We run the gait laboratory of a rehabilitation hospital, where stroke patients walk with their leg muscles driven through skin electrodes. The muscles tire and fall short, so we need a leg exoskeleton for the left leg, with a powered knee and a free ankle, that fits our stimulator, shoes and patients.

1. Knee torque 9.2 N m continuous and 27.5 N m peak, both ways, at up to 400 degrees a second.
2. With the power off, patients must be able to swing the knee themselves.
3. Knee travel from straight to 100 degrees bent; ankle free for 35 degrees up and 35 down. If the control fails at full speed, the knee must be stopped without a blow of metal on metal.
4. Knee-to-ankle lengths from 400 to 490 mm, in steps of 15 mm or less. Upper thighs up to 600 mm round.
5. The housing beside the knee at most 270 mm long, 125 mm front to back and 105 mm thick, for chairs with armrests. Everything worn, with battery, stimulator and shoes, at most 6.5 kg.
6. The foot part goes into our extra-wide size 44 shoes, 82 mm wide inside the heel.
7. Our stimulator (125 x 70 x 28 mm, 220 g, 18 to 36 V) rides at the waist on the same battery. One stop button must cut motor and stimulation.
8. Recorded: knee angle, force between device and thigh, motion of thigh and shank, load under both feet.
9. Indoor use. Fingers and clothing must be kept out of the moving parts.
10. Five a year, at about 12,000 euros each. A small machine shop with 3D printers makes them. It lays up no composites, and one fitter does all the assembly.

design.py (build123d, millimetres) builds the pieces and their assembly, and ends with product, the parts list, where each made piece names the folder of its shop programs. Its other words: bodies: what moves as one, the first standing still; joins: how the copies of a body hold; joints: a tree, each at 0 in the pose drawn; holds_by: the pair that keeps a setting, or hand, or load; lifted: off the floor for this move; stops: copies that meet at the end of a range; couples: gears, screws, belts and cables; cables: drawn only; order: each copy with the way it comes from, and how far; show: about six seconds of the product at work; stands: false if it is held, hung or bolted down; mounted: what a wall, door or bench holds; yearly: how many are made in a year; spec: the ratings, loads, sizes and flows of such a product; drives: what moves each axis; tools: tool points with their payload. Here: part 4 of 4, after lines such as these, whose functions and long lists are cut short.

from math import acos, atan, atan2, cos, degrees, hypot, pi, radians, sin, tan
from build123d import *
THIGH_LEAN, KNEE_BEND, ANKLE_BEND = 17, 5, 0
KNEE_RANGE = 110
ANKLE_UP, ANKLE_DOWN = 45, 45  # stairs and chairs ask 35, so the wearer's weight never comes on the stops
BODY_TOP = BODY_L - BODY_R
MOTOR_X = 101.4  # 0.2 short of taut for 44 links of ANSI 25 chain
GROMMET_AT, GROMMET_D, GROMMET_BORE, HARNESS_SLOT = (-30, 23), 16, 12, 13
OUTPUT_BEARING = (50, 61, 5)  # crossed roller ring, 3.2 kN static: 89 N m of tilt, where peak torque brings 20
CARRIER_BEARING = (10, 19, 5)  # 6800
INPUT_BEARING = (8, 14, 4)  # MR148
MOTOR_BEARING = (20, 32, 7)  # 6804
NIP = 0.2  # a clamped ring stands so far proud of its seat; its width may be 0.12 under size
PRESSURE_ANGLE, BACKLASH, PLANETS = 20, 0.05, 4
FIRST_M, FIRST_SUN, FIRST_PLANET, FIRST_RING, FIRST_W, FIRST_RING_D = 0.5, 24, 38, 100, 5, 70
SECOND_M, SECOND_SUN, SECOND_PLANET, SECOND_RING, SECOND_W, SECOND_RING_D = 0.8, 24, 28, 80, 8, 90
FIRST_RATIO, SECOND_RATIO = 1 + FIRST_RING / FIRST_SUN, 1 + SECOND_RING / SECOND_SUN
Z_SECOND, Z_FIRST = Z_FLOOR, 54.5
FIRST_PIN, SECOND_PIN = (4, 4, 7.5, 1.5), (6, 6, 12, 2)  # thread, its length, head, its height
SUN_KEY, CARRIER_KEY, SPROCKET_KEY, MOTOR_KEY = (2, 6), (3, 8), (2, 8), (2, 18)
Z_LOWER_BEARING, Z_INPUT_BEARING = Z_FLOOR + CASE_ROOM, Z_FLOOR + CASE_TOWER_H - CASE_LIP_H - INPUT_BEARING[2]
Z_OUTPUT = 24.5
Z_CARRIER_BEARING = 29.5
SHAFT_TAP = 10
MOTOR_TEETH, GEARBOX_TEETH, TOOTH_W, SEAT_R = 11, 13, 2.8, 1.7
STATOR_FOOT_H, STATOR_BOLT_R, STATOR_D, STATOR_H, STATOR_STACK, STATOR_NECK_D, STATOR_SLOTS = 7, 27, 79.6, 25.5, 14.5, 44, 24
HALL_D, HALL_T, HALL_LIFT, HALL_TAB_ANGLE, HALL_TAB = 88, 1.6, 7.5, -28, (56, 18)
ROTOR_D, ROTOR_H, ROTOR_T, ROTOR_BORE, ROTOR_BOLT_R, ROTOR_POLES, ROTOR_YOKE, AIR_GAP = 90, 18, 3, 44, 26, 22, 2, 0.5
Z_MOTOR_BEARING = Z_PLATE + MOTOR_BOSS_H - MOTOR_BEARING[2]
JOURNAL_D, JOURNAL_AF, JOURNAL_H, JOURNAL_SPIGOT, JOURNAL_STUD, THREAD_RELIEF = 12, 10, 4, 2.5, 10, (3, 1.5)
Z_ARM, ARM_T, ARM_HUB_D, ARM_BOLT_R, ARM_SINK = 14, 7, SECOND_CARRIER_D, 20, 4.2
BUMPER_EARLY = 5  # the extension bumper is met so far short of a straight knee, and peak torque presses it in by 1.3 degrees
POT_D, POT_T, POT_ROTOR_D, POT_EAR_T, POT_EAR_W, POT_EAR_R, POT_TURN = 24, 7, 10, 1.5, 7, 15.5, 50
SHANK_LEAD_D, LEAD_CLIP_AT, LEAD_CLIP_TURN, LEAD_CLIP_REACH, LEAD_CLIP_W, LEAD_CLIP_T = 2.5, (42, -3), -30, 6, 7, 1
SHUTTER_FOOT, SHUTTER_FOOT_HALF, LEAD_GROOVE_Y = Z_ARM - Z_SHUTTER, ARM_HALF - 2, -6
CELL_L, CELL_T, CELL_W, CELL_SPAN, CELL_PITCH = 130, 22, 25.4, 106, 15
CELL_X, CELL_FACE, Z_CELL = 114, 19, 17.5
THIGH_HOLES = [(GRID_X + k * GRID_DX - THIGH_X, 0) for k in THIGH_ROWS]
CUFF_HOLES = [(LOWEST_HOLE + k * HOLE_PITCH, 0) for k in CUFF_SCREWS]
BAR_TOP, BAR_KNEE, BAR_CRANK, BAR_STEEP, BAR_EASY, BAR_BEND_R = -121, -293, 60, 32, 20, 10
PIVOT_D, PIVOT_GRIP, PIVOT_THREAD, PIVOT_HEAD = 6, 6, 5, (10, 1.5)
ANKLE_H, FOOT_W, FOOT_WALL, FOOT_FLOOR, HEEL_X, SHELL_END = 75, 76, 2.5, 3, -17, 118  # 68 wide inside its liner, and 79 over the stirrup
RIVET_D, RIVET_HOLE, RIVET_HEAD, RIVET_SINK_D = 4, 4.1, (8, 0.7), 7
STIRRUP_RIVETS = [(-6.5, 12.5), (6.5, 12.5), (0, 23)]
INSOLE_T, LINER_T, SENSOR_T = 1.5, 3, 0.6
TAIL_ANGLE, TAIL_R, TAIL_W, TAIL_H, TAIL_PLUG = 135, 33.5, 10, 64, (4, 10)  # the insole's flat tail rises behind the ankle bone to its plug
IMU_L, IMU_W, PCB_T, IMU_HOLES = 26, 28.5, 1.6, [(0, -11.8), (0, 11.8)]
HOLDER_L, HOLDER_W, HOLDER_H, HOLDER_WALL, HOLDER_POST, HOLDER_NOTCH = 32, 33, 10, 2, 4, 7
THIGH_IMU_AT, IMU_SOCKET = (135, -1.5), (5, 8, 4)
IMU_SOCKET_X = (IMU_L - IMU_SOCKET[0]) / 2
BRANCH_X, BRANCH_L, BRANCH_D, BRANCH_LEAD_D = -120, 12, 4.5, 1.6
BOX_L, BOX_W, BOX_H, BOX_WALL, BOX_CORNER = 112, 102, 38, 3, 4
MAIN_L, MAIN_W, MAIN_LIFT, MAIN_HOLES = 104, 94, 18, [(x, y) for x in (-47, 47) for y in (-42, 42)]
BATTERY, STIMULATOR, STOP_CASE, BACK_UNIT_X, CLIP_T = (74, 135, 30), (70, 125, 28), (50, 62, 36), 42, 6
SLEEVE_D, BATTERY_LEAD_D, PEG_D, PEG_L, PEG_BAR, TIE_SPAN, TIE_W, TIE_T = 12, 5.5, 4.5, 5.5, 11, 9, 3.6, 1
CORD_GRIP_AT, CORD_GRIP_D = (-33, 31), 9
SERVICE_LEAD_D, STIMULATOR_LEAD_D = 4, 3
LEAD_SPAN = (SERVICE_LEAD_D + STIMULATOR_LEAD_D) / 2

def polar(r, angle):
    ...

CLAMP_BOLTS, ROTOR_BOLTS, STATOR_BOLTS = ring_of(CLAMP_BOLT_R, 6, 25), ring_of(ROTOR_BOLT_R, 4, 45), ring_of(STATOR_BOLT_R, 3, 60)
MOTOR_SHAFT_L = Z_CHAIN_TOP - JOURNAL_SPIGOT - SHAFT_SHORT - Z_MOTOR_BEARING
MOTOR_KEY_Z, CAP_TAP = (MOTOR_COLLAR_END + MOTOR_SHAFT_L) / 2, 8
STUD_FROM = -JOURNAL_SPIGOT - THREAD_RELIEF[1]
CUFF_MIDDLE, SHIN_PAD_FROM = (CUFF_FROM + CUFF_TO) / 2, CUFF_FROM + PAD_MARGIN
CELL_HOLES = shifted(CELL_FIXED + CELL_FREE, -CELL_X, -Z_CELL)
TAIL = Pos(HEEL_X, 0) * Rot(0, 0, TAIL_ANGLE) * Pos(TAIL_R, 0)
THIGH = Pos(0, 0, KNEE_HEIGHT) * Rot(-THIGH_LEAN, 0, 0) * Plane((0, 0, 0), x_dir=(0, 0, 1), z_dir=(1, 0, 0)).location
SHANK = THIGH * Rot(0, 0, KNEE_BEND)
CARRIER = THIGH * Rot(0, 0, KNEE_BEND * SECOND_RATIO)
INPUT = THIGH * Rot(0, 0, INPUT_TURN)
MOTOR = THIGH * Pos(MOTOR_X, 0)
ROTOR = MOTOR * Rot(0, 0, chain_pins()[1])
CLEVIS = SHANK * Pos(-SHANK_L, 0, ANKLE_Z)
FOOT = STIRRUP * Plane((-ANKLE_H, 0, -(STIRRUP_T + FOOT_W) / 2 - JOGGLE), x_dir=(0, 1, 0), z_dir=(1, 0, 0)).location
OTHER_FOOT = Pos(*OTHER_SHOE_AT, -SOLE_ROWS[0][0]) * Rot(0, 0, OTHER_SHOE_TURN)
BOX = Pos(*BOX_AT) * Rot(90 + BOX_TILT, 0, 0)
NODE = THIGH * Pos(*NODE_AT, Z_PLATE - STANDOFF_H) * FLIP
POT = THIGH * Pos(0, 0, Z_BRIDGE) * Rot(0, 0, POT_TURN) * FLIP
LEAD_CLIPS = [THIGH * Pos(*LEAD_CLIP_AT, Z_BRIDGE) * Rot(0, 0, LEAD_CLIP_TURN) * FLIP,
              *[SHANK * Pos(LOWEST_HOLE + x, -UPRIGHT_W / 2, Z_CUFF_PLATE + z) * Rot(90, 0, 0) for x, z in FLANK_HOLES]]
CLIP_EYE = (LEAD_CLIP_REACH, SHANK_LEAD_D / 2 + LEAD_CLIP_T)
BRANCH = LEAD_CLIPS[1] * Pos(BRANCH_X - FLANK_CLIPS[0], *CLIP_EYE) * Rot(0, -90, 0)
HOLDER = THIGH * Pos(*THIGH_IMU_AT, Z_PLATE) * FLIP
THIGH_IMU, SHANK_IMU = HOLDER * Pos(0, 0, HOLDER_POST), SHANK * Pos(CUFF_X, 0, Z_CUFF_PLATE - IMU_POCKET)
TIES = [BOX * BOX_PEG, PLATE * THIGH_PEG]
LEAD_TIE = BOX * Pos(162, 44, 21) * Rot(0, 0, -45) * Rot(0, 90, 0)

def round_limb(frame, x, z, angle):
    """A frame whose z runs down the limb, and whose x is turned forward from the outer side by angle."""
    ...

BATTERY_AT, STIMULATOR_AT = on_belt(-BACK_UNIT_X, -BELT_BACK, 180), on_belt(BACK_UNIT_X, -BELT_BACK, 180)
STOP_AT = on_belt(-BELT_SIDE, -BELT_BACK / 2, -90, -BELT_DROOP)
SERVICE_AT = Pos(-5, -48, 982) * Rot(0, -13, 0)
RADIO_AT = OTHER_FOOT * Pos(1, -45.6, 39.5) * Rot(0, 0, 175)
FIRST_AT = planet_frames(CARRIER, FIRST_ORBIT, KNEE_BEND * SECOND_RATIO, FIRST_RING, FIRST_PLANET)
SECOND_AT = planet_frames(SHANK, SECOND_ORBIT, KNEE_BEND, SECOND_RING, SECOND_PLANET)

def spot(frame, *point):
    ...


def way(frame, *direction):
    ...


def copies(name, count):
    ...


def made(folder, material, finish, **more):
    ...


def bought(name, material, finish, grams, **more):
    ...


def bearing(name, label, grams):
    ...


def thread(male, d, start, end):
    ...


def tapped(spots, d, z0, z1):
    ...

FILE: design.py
def lead(d, finish, *legs):
    """A cable through legs of (body, frame, point, point, ...)."""
    stops = [(body, Vector(spot(frame, *p))) for body, frame, *points in legs for p in points]
    runs = [(b[1] - a[1]).normalized() for a, b in zip(stops, stops[1:])]
    mirrored = lambda chord, inner: chord * (2 * chord.dot(inner)) - inner
    ways = [(a + b).normalized() for a, b in zip(runs, runs[1:])]
    ways = [mirrored(runs[0], ways[0]), *ways, mirrored(runs[-1], ways[-1])] if ways else runs * 2
    return {"d": d, "finish": finish, "through": [[body, list(p), [round(v, 3) for v in w]] for (body, p), w in zip(stops, ways)]}


def put(names, side=None, travel=120, **more):
    return {"put": [names] if isinstance(names, str) else names, **({"from": side, "travel": travel} if side else {}), **more}


def group(name, *steps):
    return {"group": name, "steps": list(steps)}


def rings(name, k=1):
    return [f"{name} outer-{k}", f"{name} inner-{k}"]


def planet_steps(stage):
    """Each planet takes its two bearings aside, then goes on the carrier under its pin."""
    steps = []
    for k in range(1, PLANETS + 1):
        steps += [group(f"{stage} planet {k}", put(f"{stage} planet-{k}"), put(rings(f"{stage} planet bearing", 2 * k - 1), IN, 20), put(rings(f"{stage} planet bearing", 2 * k), OUT, 20))]
    return steps


def planet_bodies(stage):
    return {f"{stage.lower()} planet {k}": [f"{stage} planet-{k}", f"{stage} planet bearing outer-{2 * k - 1}", f"{stage} planet bearing outer-{2 * k}"] for k in range(1, PLANETS + 1)}


def hinge(name, on, frame, z, **more):
    return {"name": name, "type": "hinge", "on": on, "moves": name, "at": spot(frame, 0, 0, z), "axis": OUT, **more}


OUT, IN = [1, 0, 0], [-1, 0, 0]
AFT, FOOT_UP, BOX_OUT = way(THIGH, 0, -1, 0), way(FOOT, 0, 0, 1), way(BOX, 0, 0, 1)
ALUMINIUM, STRONG_ALUMINIUM, SHAFT_STEEL, GEAR_STEEL, STAINLESS = "aluminium 6061-T6", "aluminium 7075-T6", "alloy steel 42CrMo4", "case-hardening steel 16MnCr5", "stainless steel 304"
SLEEVES = copies("Cuff sleeve", len(THIGH_HOLES + CUFF_HOLES))
PLATE_SLEEVES, CUFF_SLEEVES = SLEEVES[:len(THIGH_HOLES)], SLEEVES[len(THIGH_HOLES):]
SHANK_CLIPS, SHANK_CLIP_SCREWS = (copies(name, len(LEAD_CLIPS))[1:] for name in ("Lead clip", "Lead clip screw"))
RIVETS = copies("Stirrup rivet", len(STIRRUP_RIVETS))
BLUE, BLACK, WEBBING = "#2a62f0 plastic", "#2b2b2d plastic", "#161616 fabric"

# Plugs on the two boards, as (x, y) on the board
MAIN_PLUGS = {"battery": (-34, -39), "motor": (-10, -39), "hall": (10, -41), "stop": (-45, -1), "sensors": (-34, 42), "stimulator": (34, 41.5), "service": (18, 42)}
NODE_PLUGS = {"waist": (16, 12), "cell": (16, -12), "knee": (-1, 12), "thigh": (-16, -12), "shank": (-17, 12.5)}
PLUG_H = PCB_T + 2
THROUGH_CLIP = [(x, *CLIP_EYE) for x in (5, 0, -5)]
SLEEVE_START, SLEEVE_END = (8, -22, 46), (214, -30.7, -32.5)
HALL_LOOP = [(24, -43, 42), (38, -55, 43), (30, -66, 36), (8, -70, 33), (-14, -64, 39), (-22, -48, 46), (-18, -24, 53), (-6, -10, 54), (6, -12, 49)]  # the spare length hangs over the box's lower wall
HALL_TURN = [(208, -33, -1), (221, -32, -6), (219, -30, -20), (205, -28, -20), (201, -28, -8)]  # and a spare turn stands over the housing


def plug(board, name, lift=0):
    return (*board[name], PLUG_H + lift)


def knee_wire(d, finish, dy, end, spare):
    """From the end of the sleeve, over the housing's corner and through the grommet."""
    y, z = GROMMET_AT
    loop = [Vector(SLEEVE_END) + (0, dy, 0), (202, -33 + dy, -28), (199, -35 + dy, -14), *spare, (207, -33 + dy, 3), (203, y - 1 + dy, z - 5), (BODY_TOP + 3, y + dy, z), (BODY_TOP - 7, y + dy, z)]
    return lead(d, finish, ("thigh", THIGH, *loop, *end))


def motor_wire(d, finish, dy, spare=()):
    x, y = polar(HALL_TAB[0], HALL_TAB_ANGLE)
    return knee_wire(d, finish, dy, [(168, -31 + dy, 31), (165, -31 + dy, 42), (MOTOR_X + x + dy / 2, y + dy, 50)], spare)


def box_wire(d, finish, dx, name, shift, *through):
    x, y, z = plug(MAIN_PLUGS, name, MAIN_LIFT)
    return lead(d, finish, ("thigh", BOX, (x + shift, y, z), (x + shift, y, z + 10), *through, Vector(SLEEVE_START) + (dx, 0, 0)))


product = {
    "name": "Hybrid knee-ankle exoskeleton",
    "yearly": 5,
    "pieces": {
        "Midplate": made("midplate", ALUMINIUM, "aluminium"),
        "Inner cover": made("inner_cover", "ABS", BLACK),
        "Shell": made("shell", "PETG", "#e2e0d4 plastic"),
        "Outer cover": made("outer_cover", "ABS", BLACK),
        "Gearbox case": made("gearbox_case", ALUMINIUM, "aluminium"),
        "First ring": made("first_ring", SHAFT_STEEL, "steel"),
        "Second ring": made("second_ring", SHAFT_STEEL, "steel"),
        "First sun": made("first_sun", GEAR_STEEL, "steel"),
        "Second sun": made("second_sun", GEAR_STEEL, "steel"),
        "First planet": made("first_planet", GEAR_STEEL, "steel"),
        "Second planet": made("second_planet", GEAR_STEEL, "steel"),
        "First carrier": made("first_carrier", SHAFT_STEEL, "steel"),
        "Second carrier": made("second_carrier", STRONG_ALUMINIUM, "aluminium"),
        "Input shaft": made("input_shaft", SHAFT_STEEL, "steel"),
        "Clamp ring": made("clamp_ring", STRONG_ALUMINIUM, "aluminium"),
        "Gearbox sprocket": made("gearbox_sprocket", "steel C45", "steel"),
        "Motor sprocket": made("motor_sprocket", "steel C45", "steel"),
        "Motor shaft": made("motor_shaft", SHAFT_STEEL, "steel", threads=tapped([(0, 0)], 4, MOTOR_SHAFT_L, MOTOR_SHAFT_L - SHAFT_TAP) + tapped([(0, 0)], 4, NIP, NIP + CAP_TAP)),
        "Shaft cap": made("shaft_cap", ALUMINIUM, "aluminium"),
        "Rotor hub": made("rotor_hub", STRONG_ALUMINIUM, "aluminium"),
        "End journal": made("end_journal", SHAFT_STEEL, "steel", threads=[thread(True, 4, (0, 0, STUD_FROM), (0, 0, -JOURNAL_STUD))]),
        "Output arm": made("output_arm", STRONG_ALUMINIUM, "aluminium"),
        "Stop bridge": made("stop_bridge", ALUMINIUM, "aluminium"),
        "Shutter": made("shutter", "PETG", BLACK),
        "Top bracket": made("top_bracket", STRONG_ALUMINIUM, "aluminium"),
        "Tee stem": made("tee_stem", STRONG_ALUMINIUM, "aluminium"),
        "Tee bracket": made("tee_bracket", STRONG_ALUMINIUM, "aluminium"),
        "Sensor holder": made("sensor_holder", "ABS", BLACK),
        "Sensor board": made("sensor_board", "FR4", "green"),
        "Thigh plate": made("thigh_plate", "PETG", BLUE),  # PETG for the maker's printed nylon
        "Shin cuff": made("shin_cuff", "PETG", BLUE),  # PETG for the maker's printed nylon
        "Cuff sleeve": made("cuff_sleeve", ALUMINIUM, "aluminium"),
        "Thigh pad": made("thigh_pad", "foam", "#202020 foam"),
        "Shin pad": made("shin_pad", "foam", "#202020 foam"),
        "Upper thigh strap": made("upper_strap", "fabric", WEBBING),
        "Lower thigh strap": made("lower_strap", "fabric", WEBBING),
        "Shin strap": made("shin_strap", "fabric", WEBBING),
        "Upright": made("upright", STRONG_ALUMINIUM, "aluminium"),
        "Cuff plate": made("cuff_plate", ALUMINIUM, "aluminium"),
        "Lower bar": made("lower_bar", STAINLESS, "stainless steel"),
        "Ankle clevis": made("ankle_clevis", STAINLESS, "stainless steel"),
        "Stirrup": made("stirrup", STAINLESS, "stainless steel"),
        "Ankle bush": made("ankle_bush", "phosphor bronze", "bronze"),
        "Foot shell": made("foot_shell", ALUMINIUM, "black anodised aluminium"),
        "Heel liner": made("heel_liner", "foam", "#8c8c90 foam"),
        "Foot pad": made("foot_pad", "foam", "#202020 foam"),  # EVA, 35 Shore A
        "Liner": made("liner", "foam", "#8c8c90 foam"),  # soft EVA copolymer
        "Foot strap": made("foot_strap", "fabric", WEBBING),
        "Waist box": made("waist_box", "ABS", "#a2a4a6 plastic"),
        "Control board": made("control_board", "FR4", "green"),

        "Stator": bought("frameless brushless motor 90 flat, 24 V 160 W, 71 mNm/A, with Hall sensors", "copper", "copper", 300, threads=tapped(STATOR_BOLTS, 3, 0, STATOR_FOOT_H)),
        "Rotor": bought("frameless brushless motor 90 flat, 24 V 160 W, 71 mNm/A, with Hall sensors", "steel DC01", "steel", 190, threads=tapped(ROTOR_BOLTS, 3, ROTOR_H, ROTOR_H - ROTOR_T)),
        "Chain": bought("roller chain ANSI 25, 44 links with connecting link", "steel C45", "blackened steel", 38),
        **bearing("Output bearing", "crossed roller bearing 50 x 61 x 5", 32),
        **bearing("Input bearing", "ball bearing MR148ZZ 8 x 14 x 4", 2.1),
        **bearing("Lower input bearing", "ball bearing 6700ZZ 10 x 15 x 4", 1.9),
        **bearing("Pilot bearing", "ball bearing MR105ZZ 5 x 10 x 4, clearance MC5", 1.3),
        **bearing("First planet bearing", "flanged ball bearing MF95ZZ 5 x 9 x 3, clearance MC5", 0.8),
        **bearing("Second planet bearing", "flanged ball bearing F688AZZ 8 x 16 x 5, clearance MC5, 710 N static", 4.4),
        **{f"{name} {ring}": {"bought": f"BEARING {size}"} for name, size in (("Carrier bearing", 6800), ("Motor bearing", 6804), ("End bearing", 625)) for ring in ("outer", "inner")},
        "First planet pin": bought("low-head shoulder screw 5 x 8, M4, hardened", "stainless steel 420", "steel", 2, threads=[thread(True, FIRST_PIN[0], (0, 0, 0), (0, 0, -FIRST_PIN[1]))]),
        "Second planet pin": bought("low-head shoulder screw 8 x 14, M6, hardened", "stainless steel 420", "steel", 8, threads=[thread(True, SECOND_PIN[0], (0, 0, 0), (0, 0, -SECOND_PIN[1]))]),
        "Pivot screw": bought("low-head shoulder screw 6 x 6, M5, hardened", "stainless steel 420", "stainless steel", 2.8, threads=[thread(True, 5, (0, 0, 0), (0, 0, -PIVOT_THREAD))]),
        **{name: bought(f"parallel key DIN 6885 A {w} x {w} x {length}", "steel C45", "steel", round(w * w * length * 0.0074, 1))
           for name, (w, length) in (("First sun key", SUN_KEY), ("Second sun key", CARRIER_KEY), ("Sprocket key", SPROCKET_KEY), ("Motor key", MOTOR_KEY))},
        "Sprocket washer": bought("washer ISO 7093 M4", STAINLESS, "steel", 0.8),
        "Potentiometer": bought("hollow-shaft potentiometer 10 kilohm, 24 mm, 5 mm D-bore", "PBT-GF30", "#1f4fa8 plastic", 5),
        "Potentiometer wiper": bought("hollow-shaft potentiometer 10 kilohm, 24 mm, 5 mm D-bore", "PBT-GF30", "#b02020 plastic", 1),
        "Load cell": bought("single-point load cell 100 kg for a 350 x 350 platform, 350 ohm, 130 x 25.4 x 22", STRONG_ALUMINIUM, "aluminium", 165,
                            threads=[thread(False, 6, (x, -CELL_T / 2, z), (x, CELL_T / 2, z)) for x, z in CELL_HOLES]),
        "Bumper": bought("polyurethane bumper block 13 x 20 x 7, 75 Shore D", "rubber", "#c8781e rubber", 2.1),
        "Stirrup rivet": bought(f"flat-head solid rivet {RIVET_D} x 8", STAINLESS, "stainless steel", 1, set=True),
        "Branch sleeve": bought("adhesive-lined heat-shrink sleeve 6 / 2, 12 long", "rubber", "black rubber", 0.2),
        "Lead clip": bought("nylon P-clip for a 2.5 mm lead, M3", "PA6", "#161616 plastic", 0.2),
        "Hook-and-loop tape": bought("sew-on hook-and-loop tape, 25 mm", "fabric", WEBBING, 1.5),
        "Motor driver": bought("plug-in servo driver module for brushless motors, 10 to 50 V, 5 A, 15 A peak", "FR4", "#39443a plastic", 12),
        "Inertial sensor": bought("9-axis inertial sensor module 3.3 V, serial", "FR4", "#a01818 plastic", 3),
        "Grommet": bought("rubber grommet 12 x 16 x 2", "rubber", "black rubber", 1),
        "Window grommet": bought("oval rubber grommet 11 x 16, for a 7.5 mm panel", "rubber", "black rubber", 0.5),
        "Cord grip": bought("strain-relief grommet that grips a 5.5 mm cord, for a 9 mm hole in a 3 mm panel", "rubber", "black rubber", 0.3),
        **{name: bought("cable tie 100 x 3.6", "PA6", "#161616 plastic", 0.3) for name in ("Cable tie", "Lead tie")},
        "Cam buckle": bought("cam buckle for 25 mm webbing", "PA6", "#55575a plastic", 16),
        "Snap buckle": bought("side-release buckle for 25 mm webbing", "PA6", "#2e2a22 plastic", 14),
        "Insole plate": bought("flexible carbon-fibre insole plate, size 44", "PA6-GF30", "#1a1a1a plastic", 45),
        "Left sensor insole": bought("film insole with 8 force-sensing resistors and a 9-way tail, left", "PET", "#3f8a5a plastic", 9),
        "Right sensor insole": bought("film insole with 8 force-sensing resistors and a 9-way tail, right", "PET", "#3f8a5a plastic", 9),
        "Left shoe": bought("extra-depth, extra-wide shoe with strap closure, left", "leather", "#232325 leather", 400),
        "Right shoe": bought("extra-depth, extra-wide shoe with strap closure, right", "leather", "#232325 leather", 400),
        "Foot transmitter": bought("915 MHz RFM69 packet-radio foot-switch transmitter with its own protected cell and spring clip", "ABS", BLACK, 35),
        "Service plug": bought("4-pin wire-to-wire plug, 2.5 mm pitch", "PA6", "white plastic", 1),
        "Belt": bought("waist belt, 45 mm cotton webbing with hook-and-loop closure", "fabric", "#d9d2b8 fabric", 90),
        "Battery": bought("lithium-ion battery 25.2 V 3 Ah, 7 cells, 29.4 V at most, 20 A out and 5 A in by one port, with protection board, thermistor, fuse and belt clip", "ABS", BLACK, 430),
        "Stimulator": bought("8-channel surface stimulator for 18 to 36 V, 100 mA, 255 us, 50 Hz, with belt clip", "ABS", "#7c7f83 plastic", 220),
        "Stop switch": bought("latching emergency stop switch with three break contacts, 30 V DC 16 A, in a case with belt clip", "PC", "#e0b818 plastic", 70),
        "Stop button": bought("latching emergency stop switch with three break contacts, 30 V DC 16 A, in a case with belt clip", "PC", "#c01c14 plastic", 10),
        **{name: {"bought": size} for name, size in {
            "Outer cover screw": "ISO4762 M3x50", "Inner cover screw": "ISO4762 M3x14", "Clamp screw": "ISO10642 M3x8",
            "Dowel": "ISO2338 4x12", "Bridge dowel": "ISO2338 4x16", "Upright dowel": "ISO2338 5x10", "Cover dowel": "ISO2338 8x50",
            "First ring screw": "ISO4762 M3x10", "Second ring screw": "ISO4762 M3x10", "Case screw": "ISO4762 M3x16", "Sprocket screw": "ISO7380 M4x10",
            "Stator screw": "ISO7380 M3x8", "Shaft cap screw": "ISO7380 M4x10", "Rotor screw": "ISO4762 M3x6", "Arm screw": "ISO4762 M4x16",
            "Shutter screw": "ISO7380 M3x10", "Lead clip screw": "ISO4762 M3x8",
            "Bridge screw": "ISO4762 M3x20", "Potentiometer screw": "ISO4762 M2.5x5", "Sensor screw": "ISO4762 M2.5x10", "Sensor board screw": "ISO4762 M3x8",
            "Bracket screw": "ISO4762 M4x16", "Cell screw": "ISO4762 M6x40", "Stem screw": "ISO4762 M6x40", "Tee screw": "ISO10642 M5x16", "Thigh plate screw": "ISO7380 M5x16",
            "Upright screw": "ISO7380 M5x12", "Bar screw": "ISO7380 M5x20", "Cuff screw": "ISO7380 M5x16", "Clevis screw": "ISO10642 M4x10",
            "Bracket dowel": "ISO2338 4x10", "Tee dowel": "ISO2338 4x10", "Cuff insert": "INSERT M2.5x4", "Shank sensor screw": "ISO4762 M2.5x6",
            "Insert": "INSERT M3x4", "Control board screw": "ISO4762 M3x6"}.items()},
    },
    "bodies": {
        "thigh": ["Midplate-1"],
        "shank": ["Output bearing inner-1", "Second carrier-1", *copies("Dowel", 2), *copies("Second planet pin", PLANETS), *copies("Second planet bearing inner", 2 * PLANETS),
                  "Carrier bearing outer-1", "Output arm-1", *copies("Arm screw", 4), "Potentiometer wiper-1", "Inertial sensor-2", *copies("Cuff insert", 2), *copies("Shank sensor screw", 2),
                  *SHANK_CLIPS, *SHANK_CLIP_SCREWS, "Branch sleeve-1",
                  "Shutter-1", *copies("Shutter screw", 2), "Upright-1", *copies("Upright screw", 3), *copies("Upright dowel", 2),
                  "Lower bar-1", "Cuff plate-1", *copies("Bar screw", 2), "Shin cuff-1", *copies("Cuff screw", 2), *CUFF_SLEEVES,
                  "Shin pad-1", "Shin strap-1", "Snap buckle-2", "Ankle clevis-1", *copies("Clevis screw", 2), "Pivot screw-1"],
        "foot": ["Stirrup-1", "Ankle bush-1", *RIVETS, "Foot shell-1", "Heel liner-1", "Foot pad-1", "Insole plate-1", "Liner-1",
                 "Left sensor insole-1", "Foot strap-1", "Hook-and-loop tape-1", "Left shoe-1"],
        "first carrier": ["First carrier-1", "Carrier bearing inner-1", "Second sun-1", "Second sun key-1", *copies("First planet pin", PLANETS),
                          *copies("First planet bearing inner", 2 * PLANETS), "Pilot bearing outer-1"],
        "input shaft": ["Input shaft-1", "Pilot bearing inner-1", "First sun-1", "First sun key-1", "Input bearing inner-1", "Lower input bearing inner-1",
                        "Gearbox sprocket-1", "Sprocket key-1", "Sprocket washer-1", "Sprocket screw-1"],
        "rotor": ["Motor shaft-1", "Motor bearing inner-1", "Shaft cap-1", "Shaft cap screw-1", "Motor key-1", "Rotor hub-1", "Rotor-1", *copies("Rotor screw", 4),
                  "Motor sprocket-1", "End journal-1", "End bearing inner-1"],
        **planet_bodies("First"), **planet_bodies("Second"),
    },
    # Every screw that joins metal to metal is set with medium threadlocker, and gears and chain are greased; neither is drawn
    # Those that pass through or into a printed piece go in dry, with a nylon patch
    "joins": [
        *[[f"{stage} planet bearing outer-{k + 1}", f"{stage} planet-{k // 2 + 1}", "press"] for stage in ("First", "Second") for k in range(2 * PLANETS)],
        ["Carrier bearing outer-1", "Second carrier-1", "press"], ["Second sun-1", "First carrier-1", "press"], ["Pilot bearing outer-1", "First carrier-1", "press"],
        ["First sun-1", "Input shaft-1", "glue"],  # retaining compound, as its wall over the keyway bears no press fit
        ["Input bearing outer-1", "Gearbox case-1", "press"], ["Lower input bearing outer-1", "Gearbox case-1", "press"], ["Motor bearing outer-1", "Midplate-1", "press"],
        *[[dowel, seat, "press"] for name, seat in (("Dowel", "Second carrier-1"), ("Bridge dowel", "Midplate-1"), ("Cover dowel", "Midplate-1"), ("Upright dowel", "Output arm-1"),
                                                    ("Bracket dowel", "Midplate-1"), ("Tee dowel", "Tee bracket-1"))
          for dowel in copies(name, 2)],
        ["Ankle bush-1", "Stirrup-1", "press"], *[[rivet, "Stirrup-1", "stake"] for rivet in RIVETS],
        *[[bumper, "Stop bridge-1", "glue"] for bumper in copies("Bumper", 2)],
        *[[sleeve, "Thigh plate-1" if sleeve in PLATE_SLEEVES else "Shin cuff-1", "glue"] for sleeve in SLEEVES],  # epoxy
        ["End bearing outer-1", "Outer cover-1", "glue"],  # epoxy
        *[[insert, seat, "press"] for name, count, seat in (("Insert", 4, "Waist box-1"), ("Cuff insert", 2, "Shin cuff-1"))
          for insert in copies(name, count)],  # knurled, and melted in with a hot tip
        ["Motor driver-1", "Control board-1", "solder"],  # by its pin headers, without sockets
        ["Thigh pad-1", "Thigh plate-1", "glue"], ["Shin pad-1", "Shin cuff-1", "glue"],
        ["Insole plate-1", "Foot shell-1", "glue"], ["Foot pad-1", "Insole plate-1", "glue"], ["Liner-1", "Insole plate-1", "glue"],
        ["Heel liner-1", "Foot shell-1", "glue"], ["Foot strap-1", "Foot shell-1", "glue"], ["Hook-and-loop tape-1", "Foot strap-1", "sew"],
        ["Left sensor insole-1", "Liner-1", "glue"],  # double-sided tape
        ["Upper thigh strap-1", "Cam buckle-1", "sew"], ["Lower thigh strap-1", "Snap buckle-1", "sew"], ["Shin strap-1", "Snap buckle-2", "sew"],
        ["Cable tie-1", "Waist box-1", "tie"], ["Cable tie-2", "Thigh plate-1", "tie"],
        *[[unit, "Belt-1", "clamp"] for unit in ("Battery-1", "Stimulator-1", "Stop switch-1")],
        ["Right sensor insole-1", "Right shoe-1", "rests"], ["Foot transmitter-1", "Right shoe-1", "clamp"],
    ],
    "joints": [
        {**hinge("shank", "thigh", THIGH, Z_OUTPUT + OUTPUT_BEARING[2] / 2), "name": "knee", "range": [-KNEE_BEND, KNEE_RANGE - KNEE_BEND]},
        {**hinge("foot", "shank", CLEVIS, 0), "name": "ankle", "range": [-ANKLE_UP - ANKLE_BEND, ANKLE_DOWN - ANKLE_BEND], "holds_by": "posed", "lifted": True},
        hinge("first carrier", "thigh", THIGH, Z_CARRIER_BEARING + CARRIER_BEARING[2] / 2),
        hinge("input shaft", "thigh", THIGH, Z_INPUT_BEARING + INPUT_BEARING[2] / 2),
        hinge("rotor", "thigh", MOTOR, Z_MOTOR_BEARING + MOTOR_BEARING[2] / 2),
        *[hinge(f"first planet {k + 1}", "first carrier", f, Z_FIRST + FIRST_W / 2) for k, f in enumerate(FIRST_AT)],
        *[hinge(f"second planet {k + 1}", "shank", f, Z_SECOND + SECOND_W / 2) for k, f in enumerate(SECOND_AT)],
    ],
    # The last degrees to a straight knee lie in the extension bumper
    "stops": [{"joint": "knee", "at": at, "between": ["Output arm-1", bumper]} for at, bumper in zip((BUMPER_EARLY - KNEE_BEND, KNEE_RANGE - KNEE_BEND), copies("Bumper", 2))]
             + [{"joint": "ankle", "at": at, "between": ["Stirrup-1", "Ankle clevis-1"]} for at in (-ANKLE_UP - ANKLE_BEND, ANKLE_DOWN - ANKLE_BEND)],
    "couples": [
        *[{"follows": f"second planet {k}", "drive": "knee", "ratio": -SECOND_RING / SECOND_PLANET, "between": [f"Second planet-{k}", "Second ring-1"]} for k in range(1, PLANETS + 1)],
        {"follows": "first carrier", "drive": "knee", "ratio": SECOND_RATIO, "between": ["Second sun-1", "Second planet-1"]},
        *[{"follows": f"first planet {k}", "drive": "first carrier", "ratio": -FIRST_RING / FIRST_PLANET, "between": [f"First planet-{k}", "First ring-1"]} for k in range(1, PLANETS + 1)],
        {"follows": "input shaft", "drive": "first carrier", "ratio": FIRST_RATIO, "between": ["First sun-1", "First planet-1"]},
        {"follows": "rotor", "drive": "input shaft", "ratio": GEARBOX_TEETH / MOTOR_TEETH, "between": ["Motor sprocket-1", "Gearbox sprocket-1"], "belt": "Chain-1"},
    ],
    # 11:13, 5.17:1 and 4.33:1 make 26.5:1; at 71 mNm/A, 5 A gives the rated torque and 15 A the peak
    "drives": [{"joint": "knee", "by": ["Stator-1", "Rotor-1"], "rated": 9.2, "peak": 27.5, "speed": 400, "brake": False}],
    "tools": [{"on": "Foot shell-1", "at": spot(FOOT, 0, 0, 0), "payload_kg": 0}],
    # 24 V rail: battery, 25.2 V 20 A, through the latching stop switch and a 15 A fuse, to the motor driver (5 A, 15 A peak) and the stimulator (0.3 A).
    #   The stop switch's other two contacts open the driver's enable line and the stimulator's feed, so a knee that is forced keeps neither alive; the knee is then free.
    #   What the motor feeds back, 115 W or 4 A at most, goes into the battery, which is charged to 28.7 V to leave room for it. The stimulator has a 1 A fuse of its own.
    #   Only if the battery is cut off does the rail reach 33.9 V (33.2 to 34.6, against 29.4 of a full pack), where a chopper puts that stroke, 58 J at most, into a resistor
    #   that bears 175 J. The controller sees the chopper run and stops braking; a resettable fuse and a thermal fuse lie in line with the resistor.
    #   Driver to motor: three phase wires of 1.5 mm2 and the Hall lead, in the sleeve.
    # 5 V rail: step-down module on the control board, 1 A: both controllers, radio, memory card and, through a regulator, CAN; by the sensor lead in the sleeve, the sensor board.
    # 3.3 V rail: regulator on the sensor board, 0.15 A: its controller, CAN, load cell, potentiometer, thigh sensor, and by the shank lead the shank sensor and left insole.
    #   The shank lead has 13 cores of 0.03 mm2. Four branch off to the shank sensor; nine run on to the insole, whose resistors the board reads as a heel and a toe group.
    # The right insole feeds its own transmitter, which the controller's 915 MHz radio hears. There is no brake and no fan.
    # Left off are the skin electrodes with their leads, the finger switch, the plugs on the leads' ends and the tape that holds the shank lead to the bars
    "cables": [
        lead(SLEEVE_D, "#303032 fabric", ("thigh", BOX, SLEEVE_START), ("thigh", TIES[0], (TIE_SPAN, 0, -9), (TIE_SPAN, 0, 0)), ("thigh", BOX, (13, -77, 56), (49, -84, 84)),
             ("thigh", THIGH, (280, 168, -86), (251, 133, -62), (243, 98, -44), (261, 72, -22), (292, 50, -1), (318, 13, 6), (322, -34, -12), (290, -52, -35), (252, -38, -32)),
             ("thigh", TIES[1], (TIE_SPAN, 0, -8), (TIE_SPAN, 0, 8))),
        *[motor_wire(2.2, colour, dy) for colour, dy in (("red plastic", -4), ("white plastic", -1.8), ("blue plastic", 0.4))],
        motor_wire(2.6, "grey plastic", 3, HALL_TURN),
        lead(3, "white plastic", ("thigh", THIGH, Vector(SLEEVE_END) + (0, -1, -3), (198, -35, -30), (195, -36, -13), (203, -33, 3), (200, -31, 14), (BODY_TOP + 3, -30, 19.5), (BODY_TOP - 7, -30, 19.5), (150, -36, 12)),
             ("thigh", NODE, plug(NODE_PLUGS, "waist", 11), plug(NODE_PLUGS, "waist"))),
        *[box_wire(2.2, colour, dx, "motor", 2.2 * dx, (2.2 * dx - 8, -34, 43), (dx + 1, -16, 48)) for colour, dx in (("red plastic", -2.3), ("white plastic", 0), ("blue plastic", 2.3))],
        *[box_wire(1.2, f"{colour} plastic", k, "hall", 2 * k, *[(x, y, z + 1.3 * k) for x, y, z in HALL_LOOP]) for k, colour in enumerate(("red", "black", "yellow", "blue", "white"), -2)],
        box_wire(3, "white plastic", 0, "sensors", 0, (-27, 30, 43), (-6, 0, 47)),
        # The battery lead has four more cores, for the stop switch's other contacts; they leave its sheath inside the box
        lead(2.5, "black rubber", ("thigh", BOX, plug(MAIN_PLUGS, "stop", MAIN_LIFT), (-45, -4, 32), (-42, -16, 37), (-42, -28, 34), (7 - BOX_L / 2, *CORD_GRIP_AT))),
        lead(BATTERY_LEAD_D, "black rubber", ("thigh", BOX, plug(MAIN_PLUGS, "battery", MAIN_LIFT), (-39, -37, 29), *[(x - BOX_L / 2, *CORD_GRIP_AT) for x in (7, 1.5, -4)], (-77, -17, 37), (-105, 30, 46), (-165, 62, 36), (-215, 50, -15), (-222, -10, -70)),
             ("thigh", STOP_AT, (12, -62, 24), (12, -STOP_CASE[1] / 2 - 6, STOP_CASE[2] / 2))),
        lead(BATTERY_LEAD_D, "black rubber", ("thigh", STOP_AT, (-12, -STOP_CASE[1] / 2 - 6, STOP_CASE[2] / 2), (-20, -62, 18), (-70, -85, 8)),
             ("thigh", BATTERY_AT, (50, -108, 8), (10, -100, 15), (0, -BATTERY[1] / 2 - 6, BATTERY[2] / 2))),
        lead(STIMULATOR_LEAD_D, "black rubber", ("thigh", BOX, plug(MAIN_PLUGS, "stimulator", MAIN_LIFT), (35, 41, 34), (48, 56, 45), (118, 66, 28)), ("thigh", LEAD_TIE, (LEAD_SPAN, 0, -TIE_W), (LEAD_SPAN, 0, TIE_W)),
             ("thigh", BOX, (197, 18, 2), (211, -17, -10), (190, -60, -70), (150, -110, -185)),
             ("thigh", STIMULATOR_AT, (-45, -100, 10), (-8, -92, 14), (0, -STIMULATOR[1] / 2 - 6, STIMULATOR[2] / 2))),
        lead(SERVICE_LEAD_D, "white plastic", ("thigh", BOX, plug(MAIN_PLUGS, "service", MAIN_LIFT), (19, 42, 35), (40, 56, 49), (116, 67, 33)), ("thigh", LEAD_TIE, (0, 0, -TIE_W), (0, 0, TIE_W)),
             ("thigh", SERVICE_AT, (0, 0, 26), (0, 0, 0))),
        lead(2, "black rubber", ("thigh", THIGH, (149, CELL_FACE, 12), (147, 4, 11), (134, -15, 10)), ("thigh", NODE, plug(NODE_PLUGS, "cell", 7), plug(NODE_PLUGS, "cell"))),
        lead(2, "black rubber", ("thigh", POT, (0, POT_D / 2 + 4, POT_T / 2), (0, 30, 4)), ("thigh", THIGH, (42, -28, 5), (72, -34, 5), (98, -43, 8)),
             ("thigh", NODE, plug(NODE_PLUGS, "knee", 7), plug(NODE_PLUGS, "knee"))),
        lead(2, "black rubber", ("thigh", HOLDER, (-IMU_SOCKET_X, 0, HOLDER_POST + PCB_T + IMU_SOCKET[2]), (-15, 2, 19), (-31, 13, 24)), ("thigh", NODE, plug(NODE_PLUGS, "thigh", 7), plug(NODE_PLUGS, "thigh"))),
        # Between the first clip and the shutter's groove the shank lead lies in a wide loop, which winds round the potentiometer like a clock spring as the knee bends.
        # It leaves the housing flat under the upright. One spare turn below the upright lets the lower bar out, and a bight lets the ankle move
        lead(SHANK_LEAD_D, "black rubber", ("thigh", NODE, plug(NODE_PLUGS, "shank"), plug(NODE_PLUGS, "shank", 6)), ("thigh", THIGH, (83, -40, 9), (62, -22, 7.5)),
             ("thigh", LEAD_CLIPS[0], *THROUGH_CLIP), ("thigh", THIGH, (28, 3, 4.5), (28, 18, 4.5), (21, 36, 4.5), (0, 43, 4.5)),
             ("shank", SHANK, (-19, 32, 4.5), (-22, 11, 4.5), (-24, -1, 5.5), (-31, LEAD_GROOVE_Y, 8), *[(x, LEAD_GROOVE_Y, Z_ARM - SHANK_LEAD_D / 2) for x in (-41, -46, -60, -76)]),
             ("shank", LEAD_CLIPS[1], (12, *CLIP_EYE), *THROUGH_CLIP), ("shank", LEAD_CLIPS[2], *THROUGH_CLIP),
             ("shank", SHANK, (-218, -16, 12), (-234, -12, 14), (-247, -12, 1), (-234, -13, -12), (-221, -14, 1), (-234, -15, 14), (-255, -13, 16), (BAR_KNEE, -12, 16), (-350, -12, -18), (-366, -12, -25),
              (-382, -24, -30), (-380, -48, -36), (-382, -68, -50), (-394, -60, -64)),
             ("foot", FOOT * TAIL, *[(2, 0, FOOT_FLOOR + INSOLE_T + LINER_T + TAIL_H + k * TAIL_PLUG[1]) for k in (2, 1)])),
        lead(BRANCH_LEAD_D, "black rubber", ("shank", BRANCH, (0, 0, BRANCH_L)),
             ("shank", SHANK_IMU, (12, -22, 14), (4, -35, 8), (-6, -37, 4), *[(-IMU_SOCKET_X, y, PCB_T + IMU_SOCKET[2] / 2) for y in (-28, -20, -IMU_SOCKET[1] / 2)])),
        lead(2.5, "black rubber", ("thigh", OTHER_FOOT * Pos(0, -2 * TAIL.position.Y) * Pos(TAIL.position), (-1, -1, TAIL_H + TAIL_PLUG[1]), (1, -6, 84), (8, -20, 84)), ("thigh", RADIO_AT, (15, 10, 20), (15, 10, 6))),
    ],
    "order": [
        *planet_steps("Second"), *planet_steps("First"),

        group("second carrier", put("Second carrier-1"), put(copies("Dowel", 2), IN, 20), put(rings("Carrier bearing"), OUT, 20),
              *[put(f"@Second planet {k}", OUT, 30) for k in range(1, PLANETS + 1)], put(copies("Second planet pin", PLANETS), OUT, 30)),
        group("first carrier", put("First carrier-1"), put("Second sun key-1", way(CARRIER, 1, 0, 0), 30), put("Second sun-1", IN, 30), put(rings("Pilot bearing"), OUT, 20),
              *[put(f"@First planet {k}", OUT, 30) for k in range(1, PLANETS + 1)], put(copies("First planet pin", PLANETS), OUT, 30)),
        group("input shaft", put("Input shaft-1"), put("First sun key-1", way(INPUT, 1, 0, 0), 20), put("First sun-1", IN, 30)),
        group("gearbox case", put("Gearbox case-1"), put(rings("Input bearing"), IN, 50), put(rings("Lower input bearing"), IN, 50),
              put("First ring-1", IN, 50), put(copies("First ring screw", 4), IN, 50), put("Second ring-1", IN, 30), put(copies("Second ring screw", 4), IN, 30)),
        group("upright", put("Output arm-1"), put(copies("Upright dowel", 2), OUT, 20), put("Upright-1", OUT, 30), put(copies("Upright screw", 3), OUT, 30),
              put("Shutter-1", IN, 40), put(copies("Shutter screw", 2), IN, 30)),
        group("stop bridge", put("Stop bridge-1"), put(copies("Bumper", 2), OUT, 20)),
        group("load cell", put("Load cell-1"), put("Top bracket-1", AFT, 30), put(copies("Cell screw", 2), AFT, 70), put("Tee stem-1", AFT, 30), put(copies("Stem screw", 2), AFT, 70)),
        group("thigh plate", put("Thigh plate-1"), put(PLATE_SLEEVES, IN, 40)),
        group("shin cuff", put("Shin cuff-1"), put(CUFF_SLEEVES, IN, 45), put(copies("Cuff insert", 2), OUT, 20), put("Inertial sensor-2", OUT, 20), put(copies("Shank sensor screw", 2), OUT, 20)),
        group("tee bracket", put("Tee bracket-1"), put(copies("Tee dowel", 2), OUT, 20)),
        group("cuff plate", put("Cuff plate-1"), put([*SHANK_CLIPS, "Branch sleeve-1"], way(SHANK, 0, -1, 0), 20), put(SHANK_CLIP_SCREWS, way(SHANK, 0, -1, 0), 20)),
        group("rotor", put("Rotor-1"), put("Rotor hub-1", OUT, 30), put(copies("Rotor screw", 4), OUT, 30)),
        group("shell", put("Shell-1"), put("Grommet-1", way(THIGH, 1, 0, 0), 20)),
        group("outer cover", put("Outer cover-1"), put(rings("End bearing"), IN, 30)),
        group("lower bar", put("Ankle clevis-1"), put("Lower bar-1", OUT, 80), put(copies("Clevis screw", 2), OUT, 90)),
        group("stirrup", put("Stirrup-1"), put("Ankle bush-1", OUT, 20)),
        group("foot", put("Foot shell-1"), put("@stirrup", OUT, 20), put(RIVETS, IN, 20), put("Insole plate-1", FOOT_UP, 100),
              put("Foot pad-1", way(FOOT, 0, 0, -1), 20), put("Liner-1", FOOT_UP, 100), put("Heel liner-1", FOOT_UP, 100), put("Left sensor insole-1", FOOT_UP, 100),
              put("Foot strap-1", in_place="opened"), put("Hook-and-loop tape-1", way(FOOT, 1, 0, 0), 40)),
        group("control board", put("Control board-1"), put("Motor driver-1", BOX_OUT, 20)),
        group("waist box", put("Waist box-1"), put(copies("Insert", 4), BOX_OUT, 50), put("@control board", BOX_OUT, 50), put(copies("Control board screw", 4), BOX_OUT, 50),
              put("Cord grip-1", way(BOX, -1, 0, 0), 20)),

        put("Midplate-1"), put("Window grommet-1", OUT, 30), put(copies("Cover dowel", 2), OUT, 30), put(copies("Bridge dowel", 2), IN, 30), put(copies("Bracket dowel", 2), IN, 30),
        put(rings("Output bearing"), IN, 40), put("Clamp ring-1", IN, 40), put(copies("Clamp screw", 6), IN, 30),
        put("@second carrier", OUT, 70), put("@first carrier", OUT, 70), put("@input shaft", OUT, 50), put("@gearbox case", OUT, 60), put(copies("Case screw", 4), IN, 60),
        put("@upright", IN, 40), put(copies("Arm screw", 4), IN, 40),
        put(rings("Motor bearing"), OUT, 50), put("Stator-1", OUT, 60), put(copies("Stator screw", 3), IN, 50), put("Motor shaft-1", OUT, 60),
        put("Shaft cap-1", IN, 50), put("Shaft cap screw-1", IN, 50), put("Motor key-1", path=[[2 * v for v in way(ROTOR, 1, 0, 0)], [40, 0, 0]]), put("@rotor", OUT, 50),
        put("Motor sprocket-1", OUT, 30), put("End journal-1", OUT, 30),
        put("Sprocket key-1", path=[[2 * v for v in way(INPUT, 1, 0, 0)], [40, 0, 0]]), put("Gearbox sprocket-1", OUT, 40), put("Sprocket washer-1", OUT, 30), put("Sprocket screw-1", OUT, 30),
        put("Chain-1", in_place="opened"),
        put("@stop bridge", IN, 40), put(copies("Bridge screw", 3), IN, 40), put(["Potentiometer-1", "Potentiometer wiper-1"], IN, 30), put(copies("Potentiometer screw", 2), IN, 30),
        put("Lead clip-1", IN, 30), put("Lead clip screw-1", IN, 30),
        put("Sensor holder-1", IN, 50), put("Inertial sensor-1", IN, 50), put(copies("Sensor screw", 2), IN, 50), put("Sensor board-1", IN, 50), put(copies("Sensor board screw", 2), IN, 50),
        put("@load cell", IN, 50), put(copies("Bracket screw", 4), OUT, 70),
        put("@shell", OUT, 100), put("@outer cover", OUT, 40), put(copies("Outer cover screw", 4), OUT, 70),
        put("Inner cover-1", IN, 50), put(copies("Inner cover screw", 4), IN, 50), put("@tee bracket", IN, 50), put(copies("Tee screw", 4), IN, 50),
        put("@thigh plate", IN, 50), put(copies("Thigh plate screw", 3), IN, 60),
        put("@lower bar", IN, 120), put("@cuff plate", IN, 80), put(copies("Bar screw", 2), OUT, 100),
        put("@shin cuff", IN, 80), put(copies("Cuff screw", 2), IN, 150),
        put("Shin pad-1", way(round_limb(SHANK, 0, 0, CUFF_MIDDLE), -1, 0, 0), 140),
        put(["Upper thigh strap-1", "Lower thigh strap-1", "Shin strap-1"], in_place="threaded"), put("Thigh pad-1", path=[[-40, 0, 0], [260 * v for v in way(THIGH, 1, 0, 0)]]),
        put("Cam buckle-1", along="Upper thigh strap-1"), put("Snap buckle-1", along="Lower thigh strap-1"), put("Snap buckle-2", along="Shin strap-1"),
        # A shoe is opened at its strap and pulled on; the left one sits loose until the wearer's foot fills it
        put("@foot", way(SHANK, -1, 0, 0), 60), put("Pivot screw-1", OUT, 150), put("Left shoe-1", in_place="opened"),
        put("@waist box", BOX_OUT, 100), put("Service plug-1", [0, -1, 0], 60), put("Belt-1", in_place="threaded"), put([*copies("Cable tie", 2), "Lead tie-1"], in_place="tied"),
        put("Battery-1", way(BATTERY_AT, 0, 1, 0), 100), put("Stimulator-1", way(STIMULATOR_AT, 0, 1, 0), 100), put(["Stop switch-1", "Stop button-1"], way(STOP_AT, 0, 1, 0), 100),
        put("Right sensor insole-1", [0, 1, 0], 100), put("Right shoe-1", in_place="opened"), put("Foot transmitter-1", [0, 0, 1], 60),
    ],
    "show": [{"move": {"knee": 8, "ankle": -20}, "seconds": 0.5}, {"move": {"knee": 60, "ankle": -20}, "seconds": 0.9},
             {"move": {"knee": BUMPER_EARLY - KNEE_BEND, "ankle": -20}, "seconds": 0.9}, {"move": {"knee": 95, "ankle": -35}, "seconds": 1.3},
             {"move": {"knee": 95, "ankle": 30}, "seconds": 0.5}, {"move": {"knee": 95, "ankle": -20}, "seconds": 0.5},
             {"move": {"knee": 5, "ankle": -20}, "seconds": 1.0}, {"move": {"knee": 0, "ankle": 0}, "seconds": 0.4}],
    "stands": False,
    "mounted": ["Thigh plate-1", "Belt-1"],
    "spec": {
        "grams": 5900,
        "volts": 25.2, "watts": 160,
        "loads": [{"joint": "knee", "newton_metres": 27.5}],
    },
}
